Our restaurant customers are short of hands at the evening peak and want dishes carried from the kitchen to the tables.
We need a tape-guided waitress robot with one tray: a standing figure with a face, arms and a long skirt.

1. Volume is 150 a year. The maker is a small sheet-metal and plastics workshop. It has no fibreglass lay-up and no moulding machine for large parts.
2. It carries 15 kg. Two dinner plates of 244 mm stand side by side, and the whole load may stand in one plate's place. The tray is 750 to 1,000 mm high and comes off without tools for washing.
3. It follows the 30 mm magnetic strip already on the floors and reads the 125 kHz card at each table. It speaks, and it knows when each dish has been taken.
4. It runs 12 hours on a charge and travels at 0.5 m/s or more.
5. It climbs 1:12 ramps fully loaded, also on a damp floor.
6. It passes a 650 mm gap and turns within a 1,000 mm circle. It stands 1,400 to 1,750 mm tall.
7. After an emergency stop or loss of power it halts within 0.5 m on a dry floor, also down the ramp, even if its controller has failed.
8. One person can push a stopped or switched-off robot away with no more than 30 N.
9. Fully loaded, it stays up when tilted 10 degrees in any direction.
10. It notices people and furniture in its way.
11. It weighs no more than 50 kg without dishes, and travels as two pieces, each under 1,000 mm tall.

**Design reasoning**

**A load that hangs out in front**

Two 244 mm plates side by side need a tray 490 wide. To clear the waist it has to sit well forward, and I put its middle 260 mm ahead of the body's axis. So 15 kg hangs beyond the front supports of a robot that must pass a 650 gap. That decides the chassis.

The skirt is 516 across at its widest. Inside it, castors with a swept radius of 49 can stand 195 ahead and behind and 56 to each side: √(195² + 56²) + 49 = 252, against a wall at about 254. Rolling forward, the front castors touch the floor 172 ahead of the axis.

My tally of parts gives 44.6 kg empty, with the centre of mass 19 behind the axis. I set out with 41.1 kg including two plates, so it has grown, and I size everything for 60 kg loaded. The loaded centre of mass then lies (44.6 × 191 − 15 × 88) / 59.6 = 121 mm behind the front contacts.

The batteries help here. Two 12 V, 22 Ah lead-acid blocks, 12 kg together, stand 133 behind the axis on a 5 mm steel base plate. A lithium pack of about 5 kg would bring the 121 down to about 96, so here the heavy battery is the better one. A shift averages 38 W, and 12 hours take 456 of the 528 Wh.

**Keeping two driven wheels on the floor**

I first consider the driven wheels in front with castors behind. From the robot's middle to the tyre's outer face a drive takes 201 mm, and 195 ahead of the axis the skirt leaves only 164. The wheels therefore go near the middle, 30 ahead of the axis and 370 apart, with two castors in front and two behind.

Six wheels on a rigid plate would fail at the first ramp. At the foot of a 1:12 slope the floor under the drive wheels drops 142 × 248 / 390 / 12 = 7.5 mm, and they would hang in the air. So each drive sits on a swinging arm of 4 mm steel, with 9.5 mm of travel down and 11.1 up. A spring of 249 N, together with the drive's own weight, puts 101 N on each tyre. The pivot is 122 ahead of the wheel and only 40 above the floor, so each newton of driving pull adds 0.33 N to the tyre's load.

The ramp needs 49 N against gravity and about 18 N of rolling drag. That is 67 N, or 2.1 N m at each 125 mm wheel. The bought gearmotor gives 2.6 N m at 83 rpm through 36:1, which is 0.54 m/s. The gearbox carries no wheel load: an Oldham coupling drives an axle in its own two 6002 bearings, and the tyre's middle runs 3.5 mm outside the middle of the outer one.

Sideways the castors are weak. The tyres take 202 N, which leaves about 383 N on the castors. With the wheels swung inward they hold 383 × 0.033 = 13 N m, and a full load on one plate's place asks 15 × 9.81 × 0.123 = 18. Without help the body would lean until an arm met its stop. A flat steel bar, 12 by 5, joins the two arms close to their pivot axis, where it almost only twists. It adds 7.2 N/mm between the wheels, so the missing 5 N m cost about 1 mm of travel at each wheel. A much stiffer bar would tie the wheels together, and one could lift off an uneven floor.

For a real shove, six aluminium skids stand 8 mm above the floor on a 240 mm radius. At a ramp's foot the front one needs 74 / 12 = 6.2 mm.

**Stopping without software**

A spring-applied brake on each motor closes whenever its coil loses current. Two brakes give 2 × 0.06 × 36 / 0.0625 = 69 N, against 49 N of slope. The stop button's normally closed contact feeds the motor relay and both brake coils, so no controller is involved. A held button in the back of the skirt lifts the brakes through its own fuse from the battery side of the main breaker, so it also works with the robot switched off.

The stop must not tip the robot down the ramp. With the load in the tray's middle the rear castors stay down to 108 N × 0.39 m = 42 N m. The plates' places lie 20 mm ahead of it, and with the full load there 39 are left. A 30:1 gearbox with brakes of 0.08 N m would ask 41, and the front skid would have to catch. At 36:1 the armatures count as 29 kg, and the robot slows by (69 + 18 − 49) / (60 + 29) = 0.43 m/s². With the centre of mass 498 mm up, that asks (60 × 0.43 + 49) × 0.498 = 37 N m. Braking also takes 19 N off the tyres, which leaves the rear castors another 3 N m. Brakes a tenth too strong ask 39, and brakes a tenth too weak need 0.43 m. The controller's own stop is set to 0.4 m/s² and asks 36.

**A steel frame inside a soft figure**

The shells could be asked to carry the tray, but the load would run through glued seams. I run it through metal instead, and the printed hands are only squeezed between the tray's rails and the arm tubes. A 20 by 2.5 tube in each arm stands in a socket under a shoulder bar. A 30 mm square spine goes down into a 35 mm column on the deck. With the full load in one plate's place, one arm carries 127 N at 280 mm: 35.6 N m over 537 mm³ is 66 MPa. Even if the bolt hole saw all of it, the stress would be about 120, against 235 for the frame's mild steel. The spine sees 41 N m forward and 18 sideways from the dishes, 59,000 / 1,960 = 30 MPa.

The spine stands 100 deep in the column and is held by two M6 screws from behind. That is also the transport joint.

The skirt, torso, head and forearms are vacuum-formed ABS, 2.5 to 3 mm thick, in halves bonded over strips behind the seams. Forming needs only simple tools, which suits 150 a year, and each half must leave its tool without undercuts; that sets the partings. Printing a skirt 852 mm tall is out of reach. The hands, sleeves, collar and ears are small and sculpted, so they are printed in resin. Frame plates and brackets are laser-cut, some of them bent.

The tray is 0.8 mm stainless steel, drawn in one stroke with its rim turned down, so the cut edge points to the floor; its corners are broken, since fingers lift the tray there. Two welded studs and knurled nuts hold it.

**Senses and wiring**

Two magnetic guide bars hang 25 mm above the floor, with a card reader between them. Six ultrasonic probes look out of the skirt, the upper two ahead under the tray. Two small laser sensors in the belly watch the dishes. The main and driver boards, fuses and relay stand on one panel behind the column, facing a hatch in the skirt. Leads go up to a 16-way plug at the waist and a 4-way plug in the neck. The drives' leads have slack for the suspension, and the waist harness has a bight, so that its plug can rise with the upper body.

**Building and servicing**

The base plate gets its castors, sensors and drives from below. The roll bar is bolted with both arms against the plate, so that it is untwisted, and the springs follow. Then come batteries, pillars, deck with column, and panel. The skirt is lowered over the column and screwed from below. The upper body is built aside and dropped in; hatch, head and tray come last. A drive comes off downward: spring, bar screws, pin.

**Check against the brief**

- Load: arms and spine carry 15 kg by the sums above; the tray's 0.8 mm floor under it is to be tested. Tray: met, its floor at 887 mm, two nuts turned by hand.
- Strip, cards, speech, dish sensing: provided, to be tested.
- 12 hours: to be tested; on paper a new battery has 14% left, and an aged one will fall short. The blocks must be replaced before they hold less than the shift's 456 Wh. Speed: met, 0.54 m/s.
- Ramp: open, as there is no reserve on a damp floor: the motors give 83 N against 67, but at a friction of 0.3 the tyres pass just 67 N. Before release the tyres need a rubber with more grip in the wet, or stronger drive springs, for which the rear castors' sums must be done again; then the ramp is to be tested.
- Gap, circle, height: met; 552 over the loudspeaker pods, 887 and 1,560 mm.
- Stopping: about 0.15 m on the level and 0.35 m down the ramp, to be tested, also with the full load on one plate's place, where little is left before the rear castors lift.
- Pushing away: rolling alone takes about 13 N empty and 18 loaded, to be tested. The gearboxes and motors turn along, and with a full load 12 N are left for their friction, or 12 × 0.0625 / (2 × 36) = 0.010 N m at each armature. Missed with a dead battery, which needs the charger first. The brakes need a mechanical hand release that works from outside the skirt. A lever on each brake, a cable that follows its swinging arm and one handle for both have to be worked out. The model below doesn't have this release, and I can't release the robot without it.
- Tilt: an estimated 12 degrees, and 11 with all the load on one plate's place; to be tested.
- Obstacles: open close to the tray's front edge, otherwise to be tested. Four probes sit 225 and 374 mm high, and with them alone the tray's edge could strike a child's face. Two more sit 650 mm high, where the skirt's slope turns them up by 16 degrees. The tray's edge is 254 ahead of them and 246 above, so their view is free up to 44 degrees. A face at tray height lies at 21 degrees when it is 0.37 m ahead of the edge, the length of the controller's stop, and at 34 when it is 0.1 m ahead. The sonar controller drops the upper probes' echoes from nearer than 420 mm, which come from the tray and the hands. Within 90 mm of the edge a face is therefore lost, and only the lower probes can notice whoever stands there. This gap stays open: a contact strip or a sensor for the tray's front edge has to be worked out, and the model has neither yet.
- Mass: met, 44.6 kg by tally. Transport: met, 880 and 785 mm.

Besides these open points, two weak spots remain. The 50 mm castors want a smooth floor; a door strip above 2 or 3 mm needs a ramp. And a lasting stall would overheat the motor drivers, so the controller cuts the drive after 2 s at its limit of 3.4 A.

design.py (build123d, millimetres) builds the pieces and their assembly, and ends with product, the parts list, where each made piece names the folder of its shop programs. Its other words: bodies: what moves as one, the first standing still; joins: how the copies of a body hold; joints: a tree, each at 0 in the pose drawn; flexible: thin and springy; stops: copies that meet at the end of a range; couples: gears, screws, belts and cables; rolls: how it runs on the floor; springs: their two ends; cables: drawn only; order: each copy with the way it comes from, and how far; show: about six seconds of the product at work; along: threaded on before the wire is fixed; carries: the load of its use; yearly: how many are made in a year; spec: the ratings, loads, sizes and flows of such a product; drives: what moves each axis; tools: tool points with their payload; unit: two parts of one bought reducer or screw. Part 1 of 4:

FILE: design.py
"""Tape-guided waitress robot with one tray. It faces -y; its own left is +x."""
import math
from functools import cache

from build123d import *


# ---------------------------------------------------------------- outer shells
WALL = 3
THIN_WALL = 2.5  # head, arms and some of the printed pieces
BOND_GAP = 0.15  # adhesive between a fitting and the shell under it
SEAM = BOND_GAP / 2  # a formed shell's trimmed edge stands back this far from its joint
WAIST_GAP, NECK_GAP = 3, 1  # skirt and neck end this far under the part above, so that the frame alone carries it
STRIP_T, SKIRT_STRIP_W, STRIP_W, ARM_STRIP_W = 2, 40, 24, 16  # strips behind the seams: both halves of a shell lap onto them
COAT = 0.1  # filler and paint on a shell, under what is fitted to it
DRAFT, DRAFT_REACH = 2, 15  # a formed half flares by this angle over this depth at its rim

HEM_Z, WAIST_Z = 25, 880
SKIRT_R, SKIRT_WIDEST_Z, SKIRT_ARC = 258, 80, 2045  # the bell's side is one arc
PROBES = [(-31, 225), (0, 225), (31, 225), (0, 374), (-20, 650), (20, 650)]  # degrees round from the front, height; the upper two look ahead under the tray
PROBE_D, PROBE_FACE_D = 19, 24
POD_Z, POD_D, POD_RISE = 228, 150, 19
POD_HOLE = 84  # in the skirt behind each pod
POD_SCREWS = [(turn, POD_Z + rise) for turn in (-9, 9) for rise in (-46, 46)]  # degrees from the seam, height
GRILLE_HOLE, GRILLE_PITCH, GRILLE_RINGS = 4.5, 9, 4
HATCH_W, HATCH_H, HATCH_Z, HATCH_LAP, HATCH_ROWS = 290, 490, 350, 24, 4  # service hatch in the back of the skirt, with a row of screws down each side
CHARGER_AT, BREAKER_AT = (180, 625), (180, 670)
RELEASE_AT = (180, 735)  # a hand that holds this button lifts both brakes, and pushes the robot from there
ACCESS_D, ACCESS_HEAD = 13, 16.5  # plugged holes in the back, for the screws at waist and shoulders

TORSO = [  # height, half width, depth to the front, depth to the back, fullness
    (866, 95, 95, 95, 2), (886, 95, 95, 95, 2), (905, 96, 89, 89, 2.1), (925, 100, 84, 84, 2.3), (970, 113, 83, 92, 2.7),
    (1025, 127, 85, 97, 3.5), (1070, 131, 86, 98, 4.4), (1125, 131, 85, 97, 4.8), (1165, 131, 80, 91, 4.8), (1186, 131, 74, 82, 4.6),
    (1196, 130, 70, 76, 4.4), (1203, 126, 67, 72, 4.2), (1208, 118, 64, 68, 3.9), (1214, 102, 60, 63, 3.4), (1222, 78, 54, 56, 2.8),
    (1229, 58, 48, 49, 2.3), (1236, 47, 44, 44, 2.1), (1246, 42, 42, 42, 2), (1270, 42, 42, 42, 2), (1340, 42, 42, 42, 2)]
FLANK_DRAFT = 0.014  # the fuller a section, the more its flanks lean in from the parting: 3.5 degrees at the chest
NECK_R, NECK_TOP = TORSO[-1][1], 1325
BUST_Z, BUST_ROOT_Y, BUST_TIP_Y = 1062, -52, -122  # the heart-shaped bust is a dome on the chest
HEART = [(-20, 90), (-9, 80), (0, 75), (9, 80), (20, 90), (42, 110), (62, 119), (90, 118), (115, 113), (140, 116), (160, 130), (172, 146), (180, 152), (188, 146)]  # degrees from the top, radius
BACK_Y, BACK_FLAT_Z = 86.5, 925  # flat back for the controls
SCREEN_Z, SCREEN_FRAME, SCREEN_BODY, SCREEN_SCREWS = 1092, (144, 110), (112, 84), (128, 94)
SCREEN_T, SCREEN_SEAT = 8, 4.5  # the screen comes off from outside, and its opening lets a hand reach the buttons' nuts
BUTTON_Z, STOP_Z, BUTTON_HOLE = 1014, 966, 22.3
SHOULDER_HOLE = 56  # under each sleeve, for the shoulder bar
TRAY_SENSOR_TURN, TRAY_SENSOR_Z, SENSOR_AIM = 24, 912, 9  # a sensor looks down over the tray's rim, and passes each dish's middle this far above the tray's floor
SENSOR_D, SENSOR_L, SENSOR_PROUD, SENSOR_LEDGE, HOLDER_W, HOLDER_H = 12, 32, 1.6, 2, 104, 24
SENSOR_HOLE = SENSOR_D + 0.5

COLLAR = [  # degrees from the front; radius and height of the root; radius and height of the rim
    (0, 62, 1185, 73, 1236), (8, 62, 1186, 77, 1246), (20, 64, 1188, 84, 1259), (38, 69, 1192, 92, 1273), (62, 73, 1198, 96, 1285),
    (90, 73, 1202, 96, 1292), (120, 70, 1198, 92, 1295), (150, 64, 1192, 86, 1296), (180, 61, 1190, 83, 1296)]
COLLAR_WALL, COLLAR_BEAD, COLLAR_SAG = 3.5, 6, 4

SLEEVE = [  # x, half depth, bottom, top of the puff, before its cuff is cut flat
    (100, 52, 1030, 1206), (135, 54, 1030, 1206), (165, 55, 1032, 1205), (183, 52, 1036, 1201), (197, 44, 1046, 1191),
    (207, 32, 1062, 1175), (213, 19, 1085, 1154), (216, 5, 1112, 1130)]
SLEEVE_FULLNESS, CUFF_Z = 2.8, 1073
SLEEVE_WALL, SLEEVE_SEAT_Y, CUFF_PLAY = 3.5, 53.8, 0.5  # the seat is a flat for the plug in its back
SLEEVE_RIM, SLEEVE_RIM_X = 6, 140  # the wall is thicker out to here, where it is bonded to the torso
ARM_X, ARM_R, ARM_TOP = 168, 35, 1085
ELBOW_TOP, FOREARM_Z, ELBOW_R, WRIST_Y = 906, 848, 48, -204
FOREARM = [(-14, ARM_R), (10, ARM_R), (50, 34), (95, 32), (152, 29.5), (222, 26), (258, 26)]  # length from the elbow's top, radius
FORMER_T = 8  # discs that centre the upper arm on its tube
PALM = [  # length from the wrist, half width, bottom and top about the forearm's axis, fullness
    (0, 26, -26, 26, 2), (15, 28, -25, 27, 2.1), (40, 37, -22, 29, 2.5), (70, 41, -18, 30, 2.9), (100, 40, -15, 30, 3), (116, 37, -7, 29, 3), (124, 32, 4, 24, 3)]
FINGERS = [(-27, 58, -10), (-9, 70, -9), (9, 76, -8), (27, 70, -7)]  # across, length, spread in degrees
FINGER_D, FINGER_TIP_D, KNUCKLE, FINGER_RISE = 20, 15, (-103, 12), 11
THUMB_AT, THUMB_LENGTH, THUMB_SPREAD = (26, -42, 11), 66, 19
HAND_SCREWS = (-26, -86)  # from the wrist
HAND_RING_L, HAND_WEB = 20, (12, 15)  # a ring round the arm tube at each screw; width and depth of the web that joins the front one to the back of the hand

HEAD_R, HEAD_Z = 122, 1438
VISOR_W, VISOR_H, FACE_Z = 174, 94, 1443
VISOR_T, VISOR_LAP, MASK_RIM = 2, 8, 1.2  # under the tinted visor, the mask's dark rim laps the head all round its window
MASK = (VISOR_W - 2 * VISOR_LAP - 2, VISOR_H - 2 * VISOR_LAP - 2)  # lies in that window and locates the visor
MASK_T, DIFFUSER_T, CELL_WALL, CELL_LEDGE, CELL_GAP = 3.5, 2, 1.5, 0.8, 2.5  # a cell leads each group of lamps to its own diffuser
LUG_TURN, LUG_D, LUG_T = 55, 28, 5.5  # the round tab at each side of the visor
LUG_LIP = 31  # from the tab's screw to the end of its lip, which laps the visor's dark border by 7
EAR_D, EAR_TIP, EAR_LIFT = 88, 143, 3.5
EAR_HOLE, EAR_SPIGOT, EAR_CROWN = 30, 7, 4  # the spigot's hole, its depth in the head, and the wall over it
EAR_LAND = 1.2  # the cap's rim ends in a square land, where a feather edge would not print

TRAY_W, TRAY_D, TRAY_Y, TRAY_Z = 490, 320, WRIST_Y + sum(HAND_SCREWS) / 2, 887
TRAY_DEPTH, TRAY_T, TRAY_RIM, TRAY_SLOPE, TRAY_CORNER, TRAY_BEND = 18, 0.8, 24, 30, 22, 5
TRAY_LIP = 9  # the rim is turned down all round, so that a round face leads and the cut edge points to the floor
TRAY_BREAK = 0.2  # both corners of that edge, where fingers lift the tray
TRAY_STUD_X, TRAY_STUD_L, STUD_FLANGE = 108, 20, (6.5, 1)  # two studs under the tray take knurled nuts: it comes off by hand for washing
PLATE_D, PLATE_H, PLATE_FOOT, PLATE_X, PLATE_Y = 244, 48, 130, 123, -280

SCARF_TAILS = [  # each row: height, left and right edge, depth of its middle
    [(1250, -6, 4, -79), (1228, -8, 4, -82), (1190, -14, 4, -88), (1145, -38, 6, -104), (1100, -62, 8, -123), (1055, -80, 6, -128), (1005, -92, -8, -125), (965, -80, -12, -116), (932, -26, -12, -106)],
    [(1250, -7, 5, -84), (1228, -9, 7, -88), (1190, -18, 10, -95), (1145, -46, 18, -112), (1100, -72, 26, -131), (1060, -88, 50, -136), (1038, -94, 12, -136), (1016, -98, -34, -135)],
    [(1250, -1, 7, -89), (1228, 2, 14, -94), (1190, 8, 26, -102), (1145, 14, 42, -120), (1105, 14, 54, -138), (1080, 14, 58, -143), (1062, 18, 48, -144)]]
SCARF_T, SCARF_WRAP, SCARF_FOLD, KNOT_AT, KNOT_R = 1.6, 260, 1.6, (0, -80, 1254), 13

# ---------------------------------------------------------------- chassis, all of it
BASE_R, BASE_Z, BASE_T, PLATE_T = 252, 70, 5, 6  # the base is steel, and keeps the weight low
BASE_TOP = BASE_Z + BASE_T
CASTOR_X, CASTOR_Y = 56, 195  # as far ahead and behind as they can swivel in the skirt; sideways the tyres and their roll bar help them
CASTORS = [(x, y) for y in (-CASTOR_Y, CASTOR_Y) for x in (CASTOR_X, -CASTOR_X)]
CASTOR_D, CASTOR_W, CASTOR_PLATE, CASTOR_HOLES, CASTOR_TRAIL = 50, 20, 60, 48, 23  # 50 mm plate castor, 70 high
SKID_R, SKID_TURNS, SKID_Z = 240, (-36, 0, 36, 144, 180, 216), 8  # degrees from the front; they clear the foot of a ramp, and catch the robot if it is pushed over
SKID_AF, SKID_FOOT, SKID_TAP = 17, 12, 14
MOTOR_SLOT, WHEEL_SLOT, HUB_SLOT = (0, 145, 82), (135, 206, 138), (195, 220, 36)  # from x, to x, width; a whole drive comes off from below
NOSE_WINDOW, NOSE_WINDOW_Y = (100, 62, 8), -127  # width, length, corner; it lightens the side that carries the tray
RING_R, RING_LEG, RING_T, RING_SCREW_R, RING_SCREWS = 254.85, 20, 2, 243, 6
RING_START, RING_TURN = 124, 352  # degrees; the hoop is left open, so that it springs to the skirt's size
RING_SLOT = (11, 7)  # along and across the base's rim: the hoop's nuts are met on a skirt that is 1 off in radius
BASE_CABLE_HOLES, CABLE_HOLE = [(75, -85), (-135, 68), (-135, 90)], 16

TRACK, WHEEL_D, WHEEL_W, RIM_D = 370, 125, 32, 105
AXLE_Y, AXLE_Z = -30, WHEEL_D / 2  # between the empty and the loaded centre of mass
GEARBOX_X = 140  # the gearbox's face; the drive's pieces are measured outward from it
GEARBOX, GEARBOX_L, GEARBOX_OFFSET, GEARBOX_PCD, PILOT_D, GEAR_RATIO = 60, 35, 10, 70, 24, 36  # 60 mm frame
MOTOR_L, BRAKE_L, ENCODER_L, OUTPUT_D, OUTPUT_L, OUTPUT_FLAT = 70, 18, 12, 8, 24, 3
BRAKE_D, ENCODER_D = 48, 44
SWING_T, SWING_BEND, SWING_BORE = 4, 4, 38
PIVOT_Y, PIVOT_Z, PIVOT_D, BUSH_D, BUSH_L = -152, 40, 10, 12, 10  # low and far ahead: a newton of pull changes the tyre's load by 0.33 N
SWING_TOP, SWING_HEAD, SWING_STOP_Z, FORK_H, FORK_NOSE = 105, 38, 65, 28, 26  # head: half length round the gearbox; the edge at the stop's height meets the base
TAB_Z, TAB_W, TAB_RELIEF = 28, 30, 4  # the tab under the spring
ROLL_BAR_H, ROLL_BAR_T, ROLL_BAR_BEND, ROLL_BAR_Z = 12, 5, 10, 55  # a soft torsion bar, just above the pivots' axis and clear of the front castors
ROLL_PAD_H, ROLL_PAD_ROOT, ROLL_SCREW_Y = 18, 5, (-122, -104)  # each leg ends in a pad with two screws; the root is the radius where it widens
ROLL_HEEL_Y, ROLL_HEEL_Z, ROLL_HEEL_PLAY = PIVOT_Y + 4, PIVOT_Z - 10, 0.2  # a heel under each leg seats on the pivot pin's head, which lines the holes up
BLOCK_L, BLOCK_W, BLOCK_H, BLOCK_CORNER, BLOCK_PLAY = 30, 36, 42, 10, 1.4
BLOCK_SCREWS, BLOCK_DOWELS, DOWEL_D, DOWEL_L = 20, 20, 4, 12
DOWEL_SLOT = (6, DOWEL_D + 0.04)  # the inner dowel places a block; the outer one stands in this slot and only aims it, so that their distance is free
BLOCK_X = GEARBOX_X + SWING_T + BLOCK_PLAY + BLOCK_L / 2
SWING_OUT_X = BLOCK_X + BLOCK_L / 2 + BLOCK_PLAY + SWING_T
GUIDE_X, GUIDE_Y, GUIDE_D, GUIDE_HEAD, GUIDE_STOP_Z, GUIDE_HOLE = 166, -114, 16, 25, 24, 19
SPRING_D, SPRING_WIRE, SPRING_COILS, SPRING_FREE = 25, 3.2, 6, 52.5  # 249 N here, 101 N on the tyre with the drive's own weight
SPRING_Z = TAB_Z + SWING_T
SPRING_FITTED = BASE_Z - SPRING_Z
SWING_RANGE = (-4.45, 5.25)  # 9.5 mm down and 11.1 up at the wheel; the foot of a 1:12 ramp takes 8
BEARING_BORE, BEARING_D, BEARING_W = 15, 32, 9  # 6002-2RS with C3 clearance, as both rings are pressed
FLANGE_D, FLANGE_T, FLANGE_PCD, HOUSING_D, HOUSING_BORE, SPIGOT_L = 62, 8.5, 52, 42, 34, 3
SPACER_D, SPACER_L, CIRCLIP_T, CIRCLIP_GROOVE = 20, 5, 1.2, 33.7  # DIN 472, 32 x 1.2
COUPLING_D, COUPLING_FROM, COUPLING_L, DISC_T, DISC_PLAY = 32, 3, 9, 5, 0.2  # Oldham coupling between gearbox and axle; it takes 0.5 of offset
DOG_W, DOG_H, DOG_BORE, SHAFT_ROOM = 6, 4.5, 18, 10
INNER_BEARING, HOUSING_SCREWS = 23, range(30, 360, 60)  # degrees from the top
OUTER_BEARING = INNER_BEARING + BEARING_W + SPACER_L
HUB_AT = OUTER_BEARING + BEARING_W + SPACER_L
HOUSING_END = HUB_AT - 1
SEAT_D, HUB_D, HUB_L, RIM_BORE, WHEEL_HOLES = 14, 26, 16, 97, (6, 64, 18)  # wheel holes: count, circle, size
WHEEL_WASHER = (5.5, 24, 5)  # under the screw in the axle's end: bore, diameter, thickness
KEY, KEY_L, KEY_SHAFT, KEY_HUB = 5, 10, 3, 2.3  # DIN 6885 A
AXLE_SHOULDER, AXLE_HEAD_T, AXLE_TAP, SEAT_L = 20, 3, 11, 14

BATTERY = (181, 77, 167)  # 12 V 22 Ah block
BATTERY_Y = (94.5, 171.5)  # behind the axle, against the load on the tray
CLIP_W, CLIP_LEG, CLIP_T, CLIP_SCREW, CLIP_SLOT = 22, 23, 2, 14, 8.5  # the slot sets the clip to the battery
STRAP_W, STRAP_T, STRAP_FOOT, STRAP_SCREW_X, STRAP_PLAY = 20, 1.5, 112, 103, 1.25
PAD_L, PAD_T, PAD_GAP = 150, 8, 5.4  # foam under each strap, squeezed by a third
PILLARS = [(70, -134), (108, 58), (-108, 58), (-70, -134)]
PILLAR_L, PILLAR_AF, PILLAR_TAP = 193, 17, 22  # tapped M8 at both ends for steel screws
TOP_DECK_Z, DECK_MARGIN = BASE_TOP + PILLAR_L, 14  # the deck ends ahead of the batteries' straps and terminals
TOP_DECK_TOP = TOP_DECK_Z + PLATE_T
TOP_CABLE_HOLES, TOP_HOLE = [(74, -24), (-74, -24)], 25

GUIDE_BAR, GUIDE_BAR_Y, GUIDE_BAR_SCREWS = (180, 17, 36), 104, 90  # magnetic guide sensors
HANGER_W, HANGER_T, HANGER_LEG, HANGER_DROP, HANGER_SCREW, HANGER_SLOT_Z = 120, 2, 28, 44, 18, 43
READER, READER_Y, READER_SCREWS, READER_SPACER, READER_EAR = (80, 30, 18), 60, 96, 20, 6
BOARD_T, BOARD_LIFT, BOARD_INSET, BOARD_CORNER = 1.6, 8, 5, 3
PANEL_W, PANEL_Z, PANEL_T = 232, (296, 566), 2  # all boards and switchgear stand on this panel and face the hatch
PANEL_BAR, PANEL_BAR_Z, PANEL_SCREW_X = (216, 5, 16), (400, 500), 100  # two flat bars across the column carry it
MAIN_BOARD, MAIN_BOARD_Z = (170, 96), 462
DRIVER_BOARD, DRIVER_BOARD_X, DRIVER_BOARD_Z = (50, 76), 91, 345
MAIN_PLUGS = {  # sockets on the main board: x, y, ways
    "supply": (-66, 38, 2), "relay": (-51, 38, 2), "charger": (-40, 38, 2), "right driver": (-19, 38, 10), "left driver": (13, 38, 10), "torso": (52, 38, 16),
    "voice": (-64, -38, 4), "radio": (0, -38, 3), "sonar": (64, -38, 4), "reader": (-73, 0, 4), "rear guide": (-73, -14, 4), "front guide": (73, 0, 4)}
DRIVER_PLUGS = {"supply": (-8, 24, 2), "motor": (8, 24, 3), "signal": (0, -31, 10), "encoder": (13, -20, 4), "brake": (-17, -10, 2), "release": (-4, -10, 3)}
MODULE_Z, MODULES = 541, {"voice": (-66, (58, 44, 24)), "radio": (0, (34, 44, 14)), "sonar": (66, (58, 44, 24))}  # x and size of each box on the panel
MODULE_EAR = 5
RAIL_L, RAIL_Z, RAIL_SCREWS = 132, 345, 122  # DIN rail 35 x 7.5
SWITCHGEAR = {"fuse": (-46, 18, 58), "release": (-33, 6, 48), "diode": (-20, 18, 58), "relay": (3, 26, 62), "terminals": (36, 38, 42)}  # x, width, height
SWITCHGEAR_L = 76

# ---------------------------------------------------------------- frame and face
TUBE, TUBE_WALL, TUBE_CORNER, TUBE_PLAY, TUBE_SET_BACK = 30, 2, 3, 0.2, 2
COLUMN, COLUMN_CORNER = 35, 4  # drawn tube with a smooth bore
FOOT, FOOT_SCREWS = 100, 80
WAIST_R, WAIST_T, WAIST_HOLES = 84, 4, (6, 104, 44)  # holes: count, circle, size
WAIST_PLATE_R, WAIST_SOCKET_D = 91.85, 28
SPINE_DEPTH, SPINE_MITRE, SPINE_PLAY, WAIST_SCREW_Z = 100, 20, 0.4, (850, 800)  # the spine stands in the column, screwed from behind; its slanted end leads it in
CUSHION_R, CUSHION_T = (76, 98), 10  # a foam ring under the column's flange steadies the skirt's top, and gives as the column bends
SHOULDER_Z, SHOULDER_L = 1150, 376
ARM_SOCKET_D, ARM_SOCKET_L, ARM_SOCKET_DEPTH, ARM_SOCKET_PLAY, SHOULDER_BOLT_Z = 30, 46, 40, 0.2, 1112  # a socket under each end of the shoulder bar
ARM_TUBE_D, ARM_TUBE_WALL, ARM_TUBE_BEND, ARM_TUBE_END = 20, 2.5, ELBOW_R, WRIST_Y - 102
TRAY_RAIL_L, TRAY_RAIL_W, TRAY_RAIL_T = 250, 24, 5
TRAY_RAIL_Z = TRAY_Z - TRAY_T - TRAY_RAIL_T
SOCKET_SPIGOT, SOCKET_BORE, SOCKET_FLANGE, SOCKET_TOP, SOCKET_SCREWS = 29, 60, 96, 1341, 76  # the head's socket
NECK_PLATE_Z, NECK_SCREW_Z, NECK_SCREW_TURNS = NECK_TOP - SOCKET_SPIGOT - PLATE_T, 1310, (150, 210)
NECK_SOCKET_Y, HARNESS_TIES = 23.5, (525, 600)
FACE_BOARD, FACE_WINDOW = (138, 74), (96, 40)
FACE_BRACKET_Y, FACE_BRACKET_T, FACE_BRACKET_STEM, FACE_BRACKET_FOOT = -60, 2, 36, (92, 24)
FACE_BOARD_Y = FACE_BRACKET_Y - BOARD_LIFT
EYE_X, EYE_Z, EYE_D, BROW = 32, 5, 34, (38, 23, 44, 15)  # about the visor's middle; brow: x, z, length, height
MOUTH_W, MOUTH_Z, MOUTH_RISE, MOUTH_T = 98, -28, 10, 10

# ================================================================ lofting
UP = (Align.CENTER, Align.CENTER, Align.MIN)
DOWN = (Align.CENTER, Align.CENTER, Align.MAX)


def smooth(rows, s, knots=None):
    """The row at s, on curves that pass through the rows and never overshoot them. s runs along knots, or along the first column."""
    knots = knots or [r[0] for r in rows]
    k = max([0] + [i for i in range(len(rows) - 1) if knots[i] <= s])

    def rate(i):
        i = min(max(i, 0), len(rows) - 2)
        return [(b - a) / (knots[i + 1] - knots[i]) for a, b in zip(rows[i], rows[i + 1])]

    def slope(i):
        return [2 * p * q / (p + q) if p * q > 0 else 0 for p, q in zip(rate(i - 1), rate(i))]

    h = knots[k + 1] - knots[k]
    t = (s - knots[k]) / h
    return [(1 + 2 * t) * (1 - t) ** 2 * a + t * (1 - t) ** 2 * h * p + t * t * (3 - 2 * t) * b + t * t * (t - 1) * h * q for a, b, p, q in zip(rows[k], rows[k + 1], slope(k), slope(k + 1))]


def run_of(rows):
    """The length along a body's outline at each of its rows."""
    run = [0]
    for a, b in zip(rows, rows[1:]):
        run.append(run[-1] + math.hypot(b[0] - a[0], max(abs(v - u) for u, v in zip(a[1:4], b[1:4]))))
    return run


def steps(start, end, count):
    return [start + (end - start) * k / count for k in range(count + 1)]


def oval(t, fullness):
    """A point of the unit section: 2 is a circle, 5 nearly a square."""
    r = (abs(math.cos(t)) ** fullness + abs(math.sin(t)) ** fullness) ** (-1 / fullness)
    return r * math.cos(t), r * math.sin(t)


def outward(spot, s, t):
    return (spot(s, t + 0.001) - spot(s, t - 0.001)).cross(spot(s + 0.01, t) - spot(s - 0.01, t)).normalized()


def whole_body(spot, stations, wall=0, count=32):
    """The solid inside the surface spot(s, t), less wall all round; its two ends are flat."""
    wires = []
    for s in stations:
        turns = steps(0, 2 * math.pi, count)[:-1]
        points = [spot(s, t) - outward(spot, s, t) * wall for t in turns]
        if s in (stations[0], stations[-1]):
            way = (spot(s, math.pi) - spot(s, 0)).cross(spot(s, 1.5 * math.pi) - spot(s, 0.5 * math.pi)).normalized()
            level = sum(p.dot(way) for p in points) / count
            points = [p + way * (level - p.dot(way)) for p in points]
        wires.append(Wire([Edge.make_spline(points, periodic=True, parameters=list(range(count + 1)))]))
    return Solid.make_loft(wires)


def flare(depth):
    """How far a formed half stands out at this depth from its parting."""
    return math.tan(math.radians(DRAFT)) * max(DRAFT_REACH - depth, 0) ** 2 / (2 * DRAFT_REACH)


def half_body(spot, stations, pull, wall=0, count=32):
    """The half of that solid on the side of pull, for forming: it flares at the parting and runs on past it."""
    pull, wires = Vector(pull), []
    first = 0 if spot(stations[0], math.pi / 2).dot(pull) > 0 else math.pi
    for s in stations:
        step = (spot(s, first + math.pi / count) - spot(s, first)).length
        points = []
        for k in range(-2, count + 3):
            t = first + math.pi * min(max(k, 0), count) / count
            point = spot(s, t) - pull * (step * max(-k, k - count, 0))
            points.append(point + outward(spot, s, t) * (flare(point.dot(pull)) - wall))
        wires.append(Wire([Edge.make_spline(points, parameters=list(range(len(points)))), Edge.make_line(points[-1], points[0])]))
    return Solid.make_loft(wires)


def flared(spot, pull):
    """The surface spot as both formed halves have it."""
    return lambda s, t: spot(s, t) + outward(spot, s, t) * flare(abs(spot(s, t).dot(Vector(pull))))


def seam_strip(spot, stations, t, wall, low, high):
    """A strip that follows the inside of two formed halves along their seam at t, trimmed to the box between two corners."""
    sections = []
    for s in stations:
        normal, sideways = outward(spot, s, t), (spot(s, t + 0.001) - spot(s, t - 0.001)) / 0.002
        plane = Plane(spot(s, t), sideways, sideways.cross(normal))
        turns = [t + across / sideways.length for across in steps(-0.65 * STRIP_W, 0.65 * STRIP_W, 8)]
        face = lambda depth: [(spot(s, u) - outward(spot, s, u) * depth).project_to_plane(plane) for u in turns]
        outer, inner = face(wall + BOND_GAP), face(wall + BOND_GAP + STRIP_T)[::-1]
        sections.append(Wire([Edge.make_spline(outer), Edge.make_line(outer[-1], inner[0]), Edge.make_spline(inner), Edge.make_line(inner[-1], outer[0])]))
    with BuildPart() as strip:
        add(Solid.make_loft(sections))
        with Locations(low):
            Box(*(Vector(high) - Vector(low)), align=Align.MIN, mode=Mode.INTERSECT)
    return strip.part


def toward(point, way, across=None):
    """A place at point whose z points along way."""
    return Location(Plane(origin=point, x_dir=across, z_dir=way))


def level(turn):
    """The level direction so many degrees round from the front, toward the robot's left."""
    return Vector(math.sin(math.radians(turn)), -math.cos(math.radians(turn)), 0)


# ================================================================ skirt
def skirt_radius(z, wall=0):
    return SKIRT_R - SKIRT_ARC + math.sqrt((SKIRT_ARC - wall) ** 2 - (z - SKIRT_WIDEST_Z) ** 2)


def on_skirt(turn, z, lift=0):
    """A place on the skirt's outer face, its z square to the face and its y upward."""
    rise = (z - SKIRT_WIDEST_Z) / SKIRT_ARC
    way = level(turn) * math.sqrt(1 - rise**2) + Vector(0, 0, rise)
    return toward(level(turn) * skirt_radius(z) + Vector(0, 0, z) + way * lift, way, level(turn + 90))


def bell(wall=0, bottom=HEM_Z - 5, top=WAIST_Z + 5, seam=0):
    with BuildPart() as solid:
        with BuildSketch(Plane((0, 0, 0), level(seam), level(seam - 90))):
            with BuildLine():
                side = ThreePointArc(*[(skirt_radius(z, wall), z) for z in (bottom, (bottom + top) / 2, top)])
                Polyline(side @ 1, (0, top), (0, bottom), side @ 0)
            make_face()
        revolve(axis=Axis.Z)
    return solid.part


HATCH_SCREWS = [(180 + way * math.degrees(math.asin((HATCH_W - HATCH_LAP) / 2 / skirt_radius(z))), z)
                for z in steps(HATCH_Z - HATCH_H / 2 + HATCH_LAP, HATCH_Z + HATCH_H / 2 - HATCH_LAP, HATCH_ROWS - 1) for way in (-1, 1)]
WAIST_ACCESS = [on_skirt(180, z + WALL / 2 * (z - SKIRT_WIDEST_Z) / SKIRT_ARC) for z in WAIST_SCREW_Z]


def skirt_holes(side):
    """Place and size of each drilled hole in the front (-1) or rear (1) half."""
    holes = [(on_skirt(turn, POD_Z), POD_HOLE) for turn in (90, -90)]
    holes += [(on_skirt(way * (90 + turn), z), 4) for way in (1, -1) for turn, z in POD_SCREWS if turn * side > 0]
    if side < 0:
        return holes + [(on_skirt(*at), PROBE_D) for at in PROBES]
    holes += [(place, ACCESS_D) for place in WAIST_ACCESS] + [(on_skirt(*RELEASE_AT), BUTTON_HOLE)]
    return holes + [(on_skirt(*at), 4.5) for at in HATCH_SCREWS] + [(on_skirt(*CHARGER_AT), GX_THREAD + 0.2), (on_skirt(*BREAKER_AT), BREAKER_NECK[0] + 0.2)]


def hatch_opening():
    with BuildSketch(Plane.ZX) as opening:
        with Locations((HATCH_Z, 0)):
            RectangleRounded(HATCH_H - 2 * HATCH_LAP, HATCH_W - 2 * HATCH_LAP, 20)
    return opening.sketch


def skirt_half(side):
    with BuildPart() as half:
        add(bell(0, HEM_Z, WAIST_Z - WAIST_GAP, seam=90 - 90 * side))
        add(bell(WALL, seam=90 - 90 * side), mode=Mode.SUBTRACT)
        split(bisect_by=Plane.ZX.offset(side * SEAM), keep=Keep.TOP if side > 0 else Keep.BOTTOM)
        for place, size in skirt_holes(side):
            with Locations(place):
                Cylinder(size / 2, 30, mode=Mode.SUBTRACT)
        if side > 0:
            extrude(hatch_opening(), SKIRT_R + 5, dir=(0, 1, 0), mode=Mode.SUBTRACT)
    return half.part


def make_skirt_front():
    return skirt_half(-1)


def make_skirt_rear():
    return skirt_half(1)


LOWER_STRIP, UPPER_STRIP = (BASE_TOP + RING_LEG + BOND_GAP, POD_Z - POD_HOLE / 2 - 4), (POD_Z + POD_HOLE / 2 + 4, WAIST_Z - 24)  # from and to height


def skirt_strip(bottom, top):
    with BuildPart() as strip:
        add(bell(WALL + BOND_GAP))
        add(bell(WALL + BOND_GAP + STRIP_T, HEM_Z - 10, WAIST_Z + 10), mode=Mode.SUBTRACT)
        with Locations((0, 0, bottom)):
            Box(SKIRT_R, SKIRT_STRIP_W, top - bottom, align=(Align.MIN, Align.CENTER, Align.MIN), mode=Mode.INTERSECT)
    return strip.part


def make_lower_skirt_strip():
    """Its lower end is the shoulder on which the skirt stands on its ring."""
    return skirt_strip(*LOWER_STRIP)


def make_upper_skirt_strip():
    return skirt_strip(*UPPER_STRIP)


def make_hatch():
    with BuildPart() as hatch:
        add(bell(-COAT - WALL))
        add(bell(-COAT, HEM_Z - 10, WAIST_Z + 10), mode=Mode.SUBTRACT)
        with Locations((0, SKIRT_R, HATCH_Z)):
            Box(HATCH_W, SKIRT_R, HATCH_H, mode=Mode.INTERSECT)
        with Locations(*[on_skirt(*at) for at in HATCH_SCREWS]):
            Cylinder(4.5 / 2, 20, mode=Mode.SUBTRACT)
    return hatch.part


SPEAKER_LIFT, SPEAKER_FLANGE = 5, 0.8  # the loudspeaker's flange stands this far off the skirt


def make_speaker_pod():
    """Black grille that carries a loudspeaker; it is drawn on the robot's left side."""
    seat = on_skirt(90, POD_Z)
    with BuildPart() as pod:
        for wall, mode in ((0, Mode.ADD), (THIN_WALL, Mode.SUBTRACT)):
            with BuildSketch(Plane(seat * Rot(90, 0, 0))) as side:
                Polygon((0, -20 - wall), (POD_D / 2 + 2 - wall, -20 - wall), (POD_D / 2 - 2 - wall, POD_RISE - wall), (0, POD_RISE - wall), align=None)
                fillet(side.vertices().sort_by_distance((seat * Pos(POD_D / 2, 0, POD_RISE)).position)[0], 11 - wall)
            revolve(axis=Axis(seat.position, seat.z_axis.direction), mode=mode)
        with Locations(seat * Pos(0, 0, SPEAKER_LIFT + SPEAKER_FLANGE)):
            with Locations(*SPEAKER_SCREWS):
                Cylinder(3.8, POD_RISE - SPEAKER_LIFT - 2, align=UP)
                Cylinder(1.15, 10, align=UP, mode=Mode.SUBTRACT)
        with Locations(*[on_skirt(90 + turn, z, -2) for turn, z in POD_SCREWS]):
            Cylinder(4.5, POD_RISE + 4, align=UP)
            Cylinder(1.4, 15, align=UP, mode=Mode.SUBTRACT)
        with BuildSketch(Plane(seat * Pos(0, 0, POD_RISE + 1))):
            Circle(GRILLE_HOLE / 2)
            for ring in range(1, GRILLE_RINGS + 1):
                with PolarLocations(ring * GRILLE_PITCH, 6 * ring):
                    Circle(GRILLE_HOLE / 2)
        extrude(amount=-THIN_WALL - 1.5, mode=Mode.SUBTRACT)
        add(bell(-2.5 * COAT), mode=Mode.SUBTRACT)
    return pod.part


# ================================================================ torso, collar and sleeves
TORSO_RUN = run_of(TORSO)
TORSO_STATIONS = steps(0, TORSO_RUN[-1], 72)


def torso_spot(s, t):
    z, wide, front, back, fullness = smooth(TORSO, s, TORSO_RUN)
    u, v = oval(t, fullness)
    return Vector(wide * u * (1 - FLANK_DRAFT * (fullness - 2) * abs(v)), (back if v > 0 else front) * v, z)


def torso_run(z):
    """The length along the torso's outline at this height."""
    return smooth([(row[0], run) for row, run in zip(TORSO, TORSO_RUN)], z)[1]


def bust_spot(s, t):
    """s runs from the dome's root (0) to its tip (90); toward the tip the heart fades into an oval."""
    size = math.cos(math.radians(s))
    heart = smooth(HEART, abs((math.degrees(t) + 180) % 360 - 180))[1]
    plain = 110 - 14 * math.cos(t) - 6 * math.cos(2 * t)
    r = size * (plain + (heart - plain) * size**2)
    return Vector(-r * math.sin(t), BUST_ROOT_Y + (BUST_TIP_Y - BUST_ROOT_Y) * math.sin(math.radians(s)), BUST_Z + r * math.cos(t))


@cache
def torso_body(side, wall):
    with BuildPart() as body:
        add(half_body(torso_spot, TORSO_STATIONS, (0, side, 0), wall))
        if side < 0:
            add(whole_body(bust_spot, steps(0, 88, 16), wall, 72))
        else:
            with Locations((0, BACK_Y - wall, BACK_FLAT_Z)):
                Box(300, 40, 300, align=(Align.CENTER, Align.MIN, Align.MIN), mode=Mode.SUBTRACT)
    return body.part


@cache
def torso_seat():
    """What the collar and the sleeves are bonded onto."""
    return whole_body(flared(torso_spot, (0, 1, 0)), TORSO_STATIONS[18:-4], -2 * COAT, 64)


def on_back(x, z, lift=0):
    return toward((x, BACK_Y + lift, z), (0, 1, 0), (-1, 0, 0))


def on_neck(turn, lift=0):
    return toward(level(turn) * (NECK_R + lift) + Vector(0, 0, NECK_SCREW_Z), level(turn))


def on_belly(side, lift=0):
    """A place on a tray sensor's beam, so far out from the belly; z points to its dish."""
    spot = torso_spot(torso_run(TRAY_SENSOR_Z), math.radians(side * TRAY_SENSOR_TURN - 90))
    way = (Vector(side * PLATE_X, PLATE_Y, TRAY_Z + SENSOR_AIM) - spot).normalized()
    return toward(spot + way * lift, way)


def corners(size):
    return [(x * size[0] / 2, y * size[1] / 2) for y in (-1, 1) for x in (-1, 1)]


def torso_holes(side):
    holes = [(toward((way * TORSO[7][1], 0, SHOULDER_Z), (way, 0, 0)), SHOULDER_HOLE) for way in (1, -1)]
    if side > 0:
        holes += [(on_back(0, z), BUTTON_HOLE) for z in (BUTTON_Z, STOP_Z)]
        holes += [(on_back(x, SCREEN_Z + z), 4.5) for x, z in corners(SCREEN_SCREWS)]
        holes += [(on_neck(turn), 5) for turn in NECK_SCREW_TURNS]
    else:
        holes += [(on_belly(way), SENSOR_HOLE) for way in (1, -1)]
    return holes


def screen_opening():
    with BuildSketch(Plane.ZX) as opening:
        with Locations((SCREEN_Z, 0)):
            RectangleRounded(SCREEN_BODY[1] + 1, SCREEN_BODY[0] + 1, 6)
    return opening.sketch


def torso_half(side):
    with BuildPart() as half:
        add(torso_body(side, 0))
        with Locations((0, side * (100 + SEAM), WAIST_Z + SEAM)):
            Box(300, 200, NECK_TOP - NECK_GAP - WAIST_Z - SEAM, align=UP, mode=Mode.INTERSECT)
        add(torso_body(side, WALL), mode=Mode.SUBTRACT)
        for place, size in torso_holes(side):
            with Locations(place):
                Cylinder(size / 2, 16, mode=Mode.SUBTRACT)
        if side > 0:
            extrude(screen_opening(), BACK_Y + 5, dir=(0, 1, 0), mode=Mode.SUBTRACT)
    return half.part


def make_torso_front():
    return torso_half(-1)


def make_torso_rear():
    return torso_half(1)


FLANK_STRIP, SHOULDER_STRIP = (WAIST_Z + WAIST_T + 4, SHOULDER_Z - SHOULDER_HOLE / 2 - 2), (SHOULDER_Z + SHOULDER_HOLE / 2 + 2, NECK_PLATE_Z - 4)  # from and to height


def torso_strip(bottom, top):
    stations = steps(torso_run(bottom - 4), torso_run(top + 4), 36)
    return seam_strip(flared(torso_spot, (0, 1, 0)), stations, 0, WALL, (0, -STRIP_W / 2, bottom), (ARM_X, STRIP_W / 2, top))


def make_flank_strip():
    return torso_strip(*FLANK_STRIP)


def make_shoulder_strip():
    return torso_strip(*SHOULDER_STRIP)


def make_sensor_holder():
    """A bridge that is bonded behind the belly; its two sockets aim the tray sensors"""
    stations = steps(torso_run(TRAY_SENSOR_Z - HOLDER_H), torso_run(TRAY_SENSOR_Z + HOLDER_H), 8)
    belly = lambda wall: half_body(torso_spot, stations, (0, -1, 0), WALL + BOND_GAP + wall)
    floors, bore = [on_belly(side, SENSOR_PROUD - SENSOR_L) for side in (1, -1)], SENSOR_D / 2 + 0.1
    with BuildPart() as holder:
        with Locations((0, -COLUMN, TRAY_SENSOR_Z)):
            Box(HOLDER_W, WAIST_R, HOLDER_H, align=(Align.CENTER, Align.MAX, Align.CENTER))
        add(belly(WALL), mode=Mode.SUBTRACT)
        with Locations(*[floor * Pos(0, 0, -THIN_WALL) for floor in floors]):
            Cylinder(bore + THIN_WALL, SENSOR_L + THIN_WALL, align=UP)
        add(belly(0), mode=Mode.INTERSECT)
        with Locations(*floors):
            Cylinder(bore, SENSOR_L, align=UP, mode=Mode.SUBTRACT)
            Cylinder(bore - SENSOR_LEDGE, THIN_WALL, align=DOWN, mode=Mode.SUBTRACT)  # for the lead
    return holder.part


def collar_section(turn):
    """The collar's leaf, flared and with a rolled rim, cut at so many degrees from the front."""
    _, r0, z0, r1, z1 = smooth(COLLAR, turn)
    root, rim = level(turn) * r0 + Vector(0, 0, z0), level(turn) * r1 + Vector(0, 0, z1)
    along = (rim - root).normalized()
    out = level(turn + 90).cross(along)
    middle = (root + rim) / 2 - out * COLLAR_SAG * (z1 - z0) / 90
    face = lambda way: [root + out * way * COLLAR_WALL / 2, middle + out * way * COLLAR_WALL / 2, rim + out * way * COLLAR_BEAD / 2]
    outer, inner = face(1), face(-1)
    return Wire([Edge.make_three_point_arc(*outer), Edge.make_three_point_arc(outer[2], rim + along * COLLAR_BEAD / 2, inner[2]),
                 Edge.make_three_point_arc(*inner[::-1]), Edge.make_line(inner[0], outer[0])])


def make_collar():
    with BuildPart() as collar:
        add(Solid.make_loft([collar_section(turn) for turn in steps(0, 180, 20)]))
        mirror(about=Plane.YZ)
        add(torso_seat(), mode=Mode.SUBTRACT)
    return collar.part


SLEEVE_RUN = run_of(SLEEVE)


def sleeve_spot(s, t):
    x, deep, bottom, top = smooth(SLEEVE, s, SLEEVE_RUN)
    u, v = oval(t - math.pi / 2, SLEEVE_FULLNESS)
    return Vector(x, deep * u, (top + bottom) / 2 + (top - bottom) / 2 * v)


def on_sleeve(side):
    return toward((side * ARM_X, SLEEVE_SEAT_Y, SHOULDER_BOLT_Z), (0, 1, 0), (0, 0, 1))


@cache
def make_left_sleeve():
    stations = steps(0, SLEEVE_RUN[-1], 20)
    with BuildPart() as room:
        add(whole_body(sleeve_spot, stations[1:], SLEEVE_WALL))
        split(bisect_by=Plane.YZ.offset(SLEEVE_RIM_X))
        add(whole_body(sleeve_spot, stations[1:8], SLEEVE_RIM))
        split(bisect_by=Plane.XY.offset(CUFF_Z + 6))
    with BuildPart() as sleeve:
        add(whole_body(sleeve_spot, stations))
        split(bisect_by=Plane.XY.offset(CUFF_Z))
        add(room.part, mode=Mode.SUBTRACT)
        with Locations((ARM_X, 0, CUFF_Z)):
            Cylinder(ARM_R + CUFF_PLAY, 16, mode=Mode.SUBTRACT)
        with Locations(on_sleeve(1)):
            Cylinder(ACCESS_HEAD / 2 + 0.5, SLEEVE_WALL, align=UP, mode=Mode.SUBTRACT)
            Cylinder(ACCESS_D / 2, 4 * SLEEVE_WALL, mode=Mode.SUBTRACT)
        add(torso_seat(), mode=Mode.SUBTRACT)
    return sleeve.part


def make_right_sleeve():
    with BuildPart() as sleeve:
        mirror(make_left_sleeve(), about=Plane.YZ)
    return sleeve.part


# ================================================================ arms and hands
ELBOW_LEAD = ELBOW_TOP - FOREARM_Z - ELBOW_R
FOREARM_STATIONS = steps(FOREARM[0][0], FOREARM[-1][0], 33)


def make_upper_arm():
    with BuildPart() as tube:
        with BuildSketch():
            Circle(ARM_R)
            Circle(ARM_R - THIN_WALL, mode=Mode.SUBTRACT)
        extrude(amount=ARM_TOP - ELBOW_TOP)
    return tube.part


def make_arm_former():
    with BuildPart() as former:
        with BuildSketch():
            Circle(ARM_R - THIN_WALL - BOND_GAP)
            Circle(ARM_TUBE_D / 2 + BOND_GAP, mode=Mode.SUBTRACT)
        extrude(amount=FORMER_T)
    return former.part


def forearm_spot(s, t):
    """Round the elbow and along the forearm, about the plane x = 0."""
    bend = min(max(s - ELBOW_LEAD, 0) / ELBOW_R, math.pi / 2)
    past = max(s - ELBOW_LEAD - ELBOW_R * math.pi / 2, 0)
    middle = Vector(0, -ELBOW_R * (1 - math.cos(bend)) - past, ELBOW_TOP - min(s, ELBOW_LEAD) - ELBOW_R * math.sin(bend))
    return middle + (Vector(0, math.cos(bend), -math.sin(bend)) * math.cos(t) + Vector(math.sin(t), 0, 0)) * smooth(FOREARM, s)[1]


@cache
def forearm_body(side, wall):
    return half_body(forearm_spot, FOREARM_STATIONS, (side, 0, 0), wall, 14)


def forearm_half(side):
    """The outer half of one forearm is the inner half of the other."""
    with BuildPart() as half:
        add(forearm_body(side, 0))
        with Locations((side * (25 + SEAM), WRIST_Y + SEAM, ELBOW_TOP - SEAM)):
            Box(50, 350, 150, align=(Align.CENTER, Align.MIN, Align.MAX), mode=Mode.INTERSECT)
        add(forearm_body(side, THIN_WALL), mode=Mode.SUBTRACT)
    return half.part


def make_forearm_shell_a():
    return forearm_half(1)

def make_forearm_shell_b():
    return forearm_half(-1)


ARM_STRIP_TOP, ARM_STRIP_END = ELBOW_TOP - 20, WRIST_Y + 16  # clear of the former and of the hand's spigot


def forearm_strip(t):
    stations = steps(ELBOW_LEAD, FOREARM[-1][0], 44)
    return seam_strip(flared(forearm_spot, (1, 0, 0)), stations, t, THIN_WALL, (-ARM_STRIP_W / 2, ARM_STRIP_END, FOREARM_Z - ARM_R), (ARM_STRIP_W / 2, ARM_R, ARM_STRIP_TOP))


def make_elbow_strip():
    return forearm_strip(0)


def make_crook_strip():
    return forearm_strip(math.pi)


def palm_spot(s, t):
    _, wide, bottom, top, fullness = smooth(PALM, s)
    u, v = oval(t - math.pi / 2, fullness)
    return Vector(wide * u, -s, (top + bottom) / 2 + (top - bottom) / 2 * v)


def finger(length, root=FINGER_D, tip=FINGER_TIP_D):
    with BuildPart() as solid:
        with BuildSketch():
            with BuildLine():
                RadiusArc((0, root / 2), (root / 2, 0), root / 2)
                Line((root / 2, 0), (tip / 2, tip / 2 - length))
                RadiusArc((tip / 2, tip / 2 - length), (0, -length), tip / 2)
                Line((0, -length), (0, root / 2))
            make_face()
        revolve(axis=Axis.Y)
    return solid.part


SPIGOT_R = PALM[0][1] - THIN_WALL - BOND_GAP


@cache
def make_left_hand():
    """Palm up, about the middle of the wrist. It slides onto the arm tube; the two screws of the tray's rail, which its bosses carry, hold it there."""
    top, boss = TRAY_RAIL_Z - FOREARM_Z, ARM_TUBE_D / 2 + 3
    with BuildPart() as hand:
        add(whole_body(palm_spot, steps(0, PALM[-1][0], 20), count=24))
        for across, length, spread in FINGERS:
            add(Pos(across, *KNUCKLE) * Rot(0, 0, spread) * Rot(-FINGER_RISE, 0, 0) * finger(length))
        add(Pos(THUMB_AT) * Rot(0, 0, THUMB_SPREAD) * Rot(-FINGER_RISE, 0, 0) * finger(THUMB_LENGTH, FINGER_D + 4, FINGER_TIP_D + 2))
        add(whole_body(palm_spot, steps(6, PALM[-3][0] + 6, 16), THIN_WALL, 24), mode=Mode.SUBTRACT)
        with BuildSketch(Plane.ZX):
            Circle(SPIGOT_R)
        extrude(amount=12)
        chamfer(hand.faces().sort_by(Axis.Y)[-1].edges(), 0.8)
        with Locations((0, HAND_SCREWS[-1], 0)):
            Box(HAND_WEB[0], HAND_RING_L, HAND_WEB[1], align=DOWN)
        with Locations(*[(0, y, 0) for y in HAND_SCREWS]):
            Cylinder(boss, HAND_RING_L, rotation=(90, 0, 0))
            Cylinder(8, top, align=UP)
            with Locations((0, 0, top)):
                Cylinder(CLEAR[5] / 2, top + boss + 0.5, align=DOWN, mode=Mode.SUBTRACT)  # right through the ring
        with BuildSketch(Plane.ZX.offset(-9)):
            Circle(SPIGOT_R - THIN_WALL)
        extrude(amount=25, mode=Mode.SUBTRACT)
        with BuildSketch(Plane.ZX):
            Circle(ARM_TUBE_D / 2 + 0.1)
        extrude(amount=ARM_TUBE_END - WRIST_Y - 1, mode=Mode.SUBTRACT)
    return hand.part


def make_right_hand():
    with BuildPart() as hand:
        mirror(make_left_hand(), about=Plane.YZ)
    return hand.part


# ================================================================ head; its pieces are drawn about its middle
FACE_RISE, PAINTED_R = FACE_Z - HEAD_Z, HEAD_R + COAT
MASK_R = PAINTED_R + MASK_RIM
VISOR_R = MASK_R + COAT


def on_head(turn, lift=0, tilt=math.degrees(math.asin(FACE_RISE / HEAD_R))):
    way = level(turn) * math.cos(math.radians(tilt)) + Vector(0, 0, math.sin(math.radians(tilt)))
    return toward(way * (HEAD_R + lift), way, level(turn + 90))


def head_holes(side):
    holes = [(on_head(turn, tilt=EAR_LIFT), EAR_HOLE) for turn in (90, -90)]
    return holes + [(on_head(turn), 4.5) for turn in (LUG_TURN, -LUG_TURN) if side < 0]


def face_opening():
    with BuildSketch(Plane.ZX) as opening:
        with Locations((FACE_RISE, 0)):
            RectangleRounded(VISOR_H - 2 * VISOR_LAP, VISOR_W - 2 * VISOR_LAP, 6)
    return opening.sketch


def head_half(side):
    with BuildPart() as half:
        Sphere(HEAD_R, rotation=(0, 0, -90 * side))
        Sphere(HEAD_R - THIN_WALL, rotation=(0, 0, -90 * side), mode=Mode.SUBTRACT)
        with Locations((0, side * (HEAD_R + SEAM), NECK_TOP + SEAM - HEAD_Z)):
            Box(3 * HEAD_R, 2 * HEAD_R, 3 * HEAD_R, align=UP, mode=Mode.INTERSECT)
        for place, size in head_holes(side):
            with Locations(place):
                Cylinder(size / 2, 16, mode=Mode.SUBTRACT)
        if side < 0:
            extrude(face_opening(), HEAD_R + 5, dir=(0, -1, 0), mode=Mode.SUBTRACT)
    return half.part


def make_head_front():
    return head_half(-1)


def make_head_rear():
    return head_half(1)


HEAD_STRIP_R = HEAD_R - THIN_WALL - BOND_GAP - STRIP_T
CROWN_STRIP_Z, JAW_STRIP_Z, JAW_STRIP_X = 28, -13, SOCKET_FLANGE / 2 + 5  # clear of the ears' spigots and of the head's socket


def head_strip(x, z, align):
    """Behind the head's seam, from one corner outward."""
    with BuildPart() as strip:
        Sphere(HEAD_STRIP_R + STRIP_T, rotation=(90, 0, -90))
        Sphere(HEAD_STRIP_R, rotation=(90, 0, -90), mode=Mode.SUBTRACT)
        with Locations((x, 0, z)):
            Box(2 * HEAD_R, STRIP_W, HEAD_R, align=(Align.MIN, Align.CENTER, align), mode=Mode.INTERSECT)
    return strip.part


def make_crown_strip():
    return head_strip(-HEAD_R, CROWN_STRIP_Z, Align.MIN)


def make_jaw_strip():
    return head_strip(JAW_STRIP_X, JAW_STRIP_Z, Align.MAX)


def face_patch(inner, thickness, width, height):
    """A piece of a ball round the head's middle, rectangular as seen from the front."""
    with BuildPart() as patch:
        Sphere(inner + thickness)
        Sphere(inner, mode=Mode.SUBTRACT)
        with Locations((0, -HEAD_R, FACE_RISE)):
            Box(width, 2 * HEAD_R - 20, height, mode=Mode.INTERSECT)
    return patch.part


def make_visor():
    return face_patch(VISOR_R, VISOR_T, VISOR_W, VISOR_H)


def light(side, grow):
    """What the face shows, grown all round: the left (1) or right (-1) eye with its brow, or the arched mouth (0)."""
    with BuildSketch(Plane.XZ.offset(BOARD_T + CELL_GAP - FACE_BOARD_Y)) as outline:
        if side:
            with Locations((side * EYE_X, FACE_RISE + EYE_Z)):
                Circle(EYE_D / 2 + grow)
            with Locations((side * BROW[0], FACE_RISE + BROW[1])):
                SlotOverall(BROW[2] + 2 * grow, BROW[3] + 2 * grow)
        else:
            low = FACE_RISE + MOUTH_Z
            SlotArc(Edge.make_three_point_arc((-MOUTH_W / 2, low), (0, low + MOUTH_RISE), (MOUTH_W / 2, low)), MOUTH_T + 2 * grow)
    return outline.sketch


def diffuser(side, grow=-BOND_GAP, proud=0):
    with BuildPart() as lens:
        add(face_patch(MASK_R - DIFFUSER_T, DIFFUSER_T + proud, *MASK))
        extrude(light(side, grow), HEAD_R, dir=(0, -1, 0), mode=Mode.INTERSECT)
    return lens.part


def make_left_eye_diffuser():
    return diffuser(1)


def make_right_eye_diffuser():
    return diffuser(-1)


def make_mouth_diffuser():
    return diffuser(0)


def make_face_mask():
    """Light box behind the visor: three walled cells reach back to the face board, so that eyes and mouth light up apart."""
    with BuildPart() as mask:
        for side in (1, -1, 0):
            extrude(light(side, CELL_WALL - CELL_LEDGE), HEAD_R, dir=(0, -1, 0))
        add(face_patch(MASK_R - MASK_T, MASK_T, VISOR_W, VISOR_H))
        Sphere(MASK_R - MASK_RIM / 2, mode=Mode.INTERSECT)
        with BuildSketch(Plane.XZ):
            with Locations((0, FACE_RISE)):
                RectangleRounded(*MASK, 5)
        extrude(amount=2 * HEAD_R, mode=Mode.INTERSECT)
        add(face_patch(PAINTED_R, MASK_RIM, VISOR_W, VISOR_H))
        for side in (1, -1, 0):
            extrude(light(side, -CELL_LEDGE), HEAD_R, dir=(0, -1, 0), mode=Mode.SUBTRACT)
            add(diffuser(side, 0, 1), mode=Mode.SUBTRACT)
    return mask.part


def make_visor_lug():
    """Round tab whose lip holds the visor's edge down; z is square to the head at its screw, and -x points to the visor."""
    to_lug = on_head(LUG_TURN).inverse()
    with BuildPart() as lug:
        with BuildSketch(Plane.XY.offset(-6)):
            Circle(LUG_D / 2)
            Rectangle(LUG_LIP, LUG_D, align=(Align.MAX, Align.CENTER))
        extrude(amount=LUG_T + 8)
        with Locations((0, 0, -HEAD_R)):
            Sphere(HEAD_R + LUG_T, rotation=(90, 0, -90), mode=Mode.INTERSECT)
            Sphere(PAINTED_R, rotation=(90, 0, -90), mode=Mode.SUBTRACT)
        with BuildPart(mode=Mode.PRIVATE) as rebate:
            Sphere(VISOR_R + VISOR_T)
            with Locations((0, -HEAD_R, FACE_RISE)):
                Box(VISOR_W + 2, 2 * HEAD_R - 20, VISOR_H, mode=Mode.INTERSECT)
        add(to_lug * rebate.part, mode=Mode.SUBTRACT)
        with Locations((0, 0, LUG_T)):
            CounterBoreHole(4.5 / 2, 5, 2)
    return lug.part


def make_ear_cap():
    """About the ear's axis; z = 0 is the head's face."""
    rim, tip = math.sqrt(HEAD_R**2 - (EAR_D / 2) ** 2) - HEAD_R, EAR_TIP - HEAD_R
    spigot = EAR_HOLE / 2 - BOND_GAP
    with BuildPart() as ear:
        for wall, mode in ((0, Mode.ADD), (THIN_WALL, Mode.SUBTRACT)):
            with BuildSketch(Plane.XZ):
                with BuildLine():
                    Polyline((0, tip - wall), (0, rim - 4 - wall), (EAR_D / 2 - wall, rim - 4 - wall), (EAR_D / 2 - wall, rim + EAR_LAND - wall), (EAR_D / 2 - 11 - wall, 7 - wall / 2))
                    Spline((EAR_D / 2 - 11 - wall, 7 - wall / 2), (18 - wall / 2, tip - 2.5 - wall), (0, tip - wall), tangents=((-0.8, 1), (-1, 0)))
                make_face()
            revolve(axis=Axis.Z, mode=mode)
        with Locations((0, 0, -HEAD_R)):
            Sphere(PAINTED_R, rotation=(90, 0, 0), mode=Mode.SUBTRACT)
        with Locations((0, 0, -EAR_SPIGOT)):
            Cylinder(spigot, EAR_SPIGOT + tip - THIN_WALL + 0.3, align=UP)  # it runs into the crown, and shuts no resin in
            Cylinder(spigot - 2, EAR_SPIGOT + tip - EAR_CROWN, align=UP, mode=Mode.SUBTRACT)
        chamfer(ear.edges().filter_by(GeomType.CIRCLE).filter_by(lambda e: abs(e.radius - spigot) < 0.01).sort_by(Axis.Z)[0], 0.8)
    return ear.part


# ================================================================ tray, plates and scarf
def tray_form(skin):
    """The room above the tray's upper face (skin 0) or above its underside (skin TRAY_T)."""
    spread = skin * math.tan(math.radians(45 - TRAY_SLOPE / 2))
    with BuildPart() as under:
        with BuildSketch(Plane.XY.offset(TRAY_DEPTH - skin)):
            RectangleRounded(TRAY_W - 2 * skin, TRAY_D - 2 * skin, TRAY_CORNER + TRAY_RIM - skin)
        extrude(amount=-2 * TRAY_DEPTH)
        with BuildSketch(Plane.XY.offset(-skin)):
            RectangleRounded(TRAY_W - 2 * (TRAY_RIM - spread), TRAY_D - 2 * (TRAY_RIM - spread), TRAY_CORNER + spread)
        extrude(amount=TRAY_DEPTH + 5, taper=-TRAY_SLOPE, mode=Mode.SUBTRACT)
        fillet(under.faces().filter_by(Plane.XY).sort_by(Axis.Z)[1].edges(), TRAY_BEND + skin)
        fillet(under.faces().sort_by(Axis.Z)[-1].edges(), TRAY_BEND - skin)
    with BuildPart() as form:
        with Locations((0, 0, -skin - TRAY_T)):
            Box(TRAY_W + 80, TRAY_D + 80, TRAY_DEPTH + 30, align=UP)
        add(under.part, mode=Mode.SUBTRACT)
    return form.part


def make_tray():
    with BuildPart() as tray:
        add(tray_form(TRAY_T))
        add(tray_form(0), mode=Mode.SUBTRACT)
        with BuildSketch(Plane.XY.offset(TRAY_DEPTH - TRAY_LIP)):
            Rectangle(2 * TRAY_W, 2 * TRAY_D)
            RectangleRounded(TRAY_W - 2 * TRAY_BEND, TRAY_D - 2 * TRAY_BEND, TRAY_CORNER + TRAY_RIM - TRAY_BEND, mode=Mode.SUBTRACT)
        extrude(amount=-TRAY_DEPTH, mode=Mode.SUBTRACT)
        chamfer(tray.faces().filter_by(Plane.XY).sort_by(lambda face: abs(face.center().Z - TRAY_DEPTH + TRAY_LIP))[0].edges(), TRAY_BREAK)
    return tray.part


def make_dinner_plate():
    rim, foot = PLATE_D / 2, PLATE_FOOT / 2
    with BuildPart() as plate:
        with BuildSketch(Plane.XZ):
            with BuildLine():
                Polyline((0, 9), (0, 5), (foot - 6, 5), (foot - 5, 0), (foot, 0), (foot + 1, 5))
                ThreePointArc((foot + 1, 5), (rim - 26, 20), (rim, PLATE_H - 4))
                ThreePointArc((rim, PLATE_H - 4), (rim - 1, PLATE_H - 0.5), (rim - 5, PLATE_H - 1))
                ThreePointArc((rim - 5, PLATE_H - 1), (rim - 29, 23), (foot - 2, 9))
                Line((foot - 2, 9), (0, 9))
            make_face()
        revolve(axis=Axis.Z)
    return plate.part


def scarf_section(z, left, right, depth):
    """One cut through a tail: it wraps round the chest and hangs in soft folds."""
    fold = SCARF_FOLD * min((right - left) / 50, 1)
    front = [Vector(x, depth + x * x / (2 * SCARF_WRAP) + fold * (-1) ** k, z) for k, x in enumerate(steps(left, right, 4))]
    return front + [p + Vector(0, SCARF_T, 0) for p in front[::-1]]


def make_scarf():
    """Limp cloth, drawn as one solid in the folds that it hangs in"""
    with BuildPart() as scarf:
        with BuildSketch(Plane.XY.offset(KNOT_AT[2] - 2)):  # the band round the neck
            Circle(NECK_R + 7)
            Circle(NECK_R + flare(0), mode=Mode.SUBTRACT)
        extrude(amount=16)
        with Locations(toward(KNOT_AT, (0, 1, 0.15))):
            Cylinder(4.5, -KNOT_AT[1] - NECK_R - 3, align=UP)
        with Locations(KNOT_AT):
            Sphere(KNOT_R, rotation=(0, 90, 0))
        for tail in SCARF_TAILS:
            cuts = [scarf_section(*row) for row in tail]
            add(Solid.make_loft([Wire([Edge.make_bezier(*p[:5]), Edge.make_line(p[4], p[5]), Edge.make_bezier(*p[5:]), Edge.make_line(p[9], p[0])]) for p in cuts]))
    return scarf.part


# ================================================================ helpers for turned and bent pieces
def turned(*profile):
    """A solid of revolution about z from (radius, height) corners."""
    with BuildPart() as solid:
        with BuildSketch(Plane.XZ):
            with BuildLine():
                Polyline(*profile, close=True)
            make_face()
        revolve(axis=Axis.Z)
    return solid.part
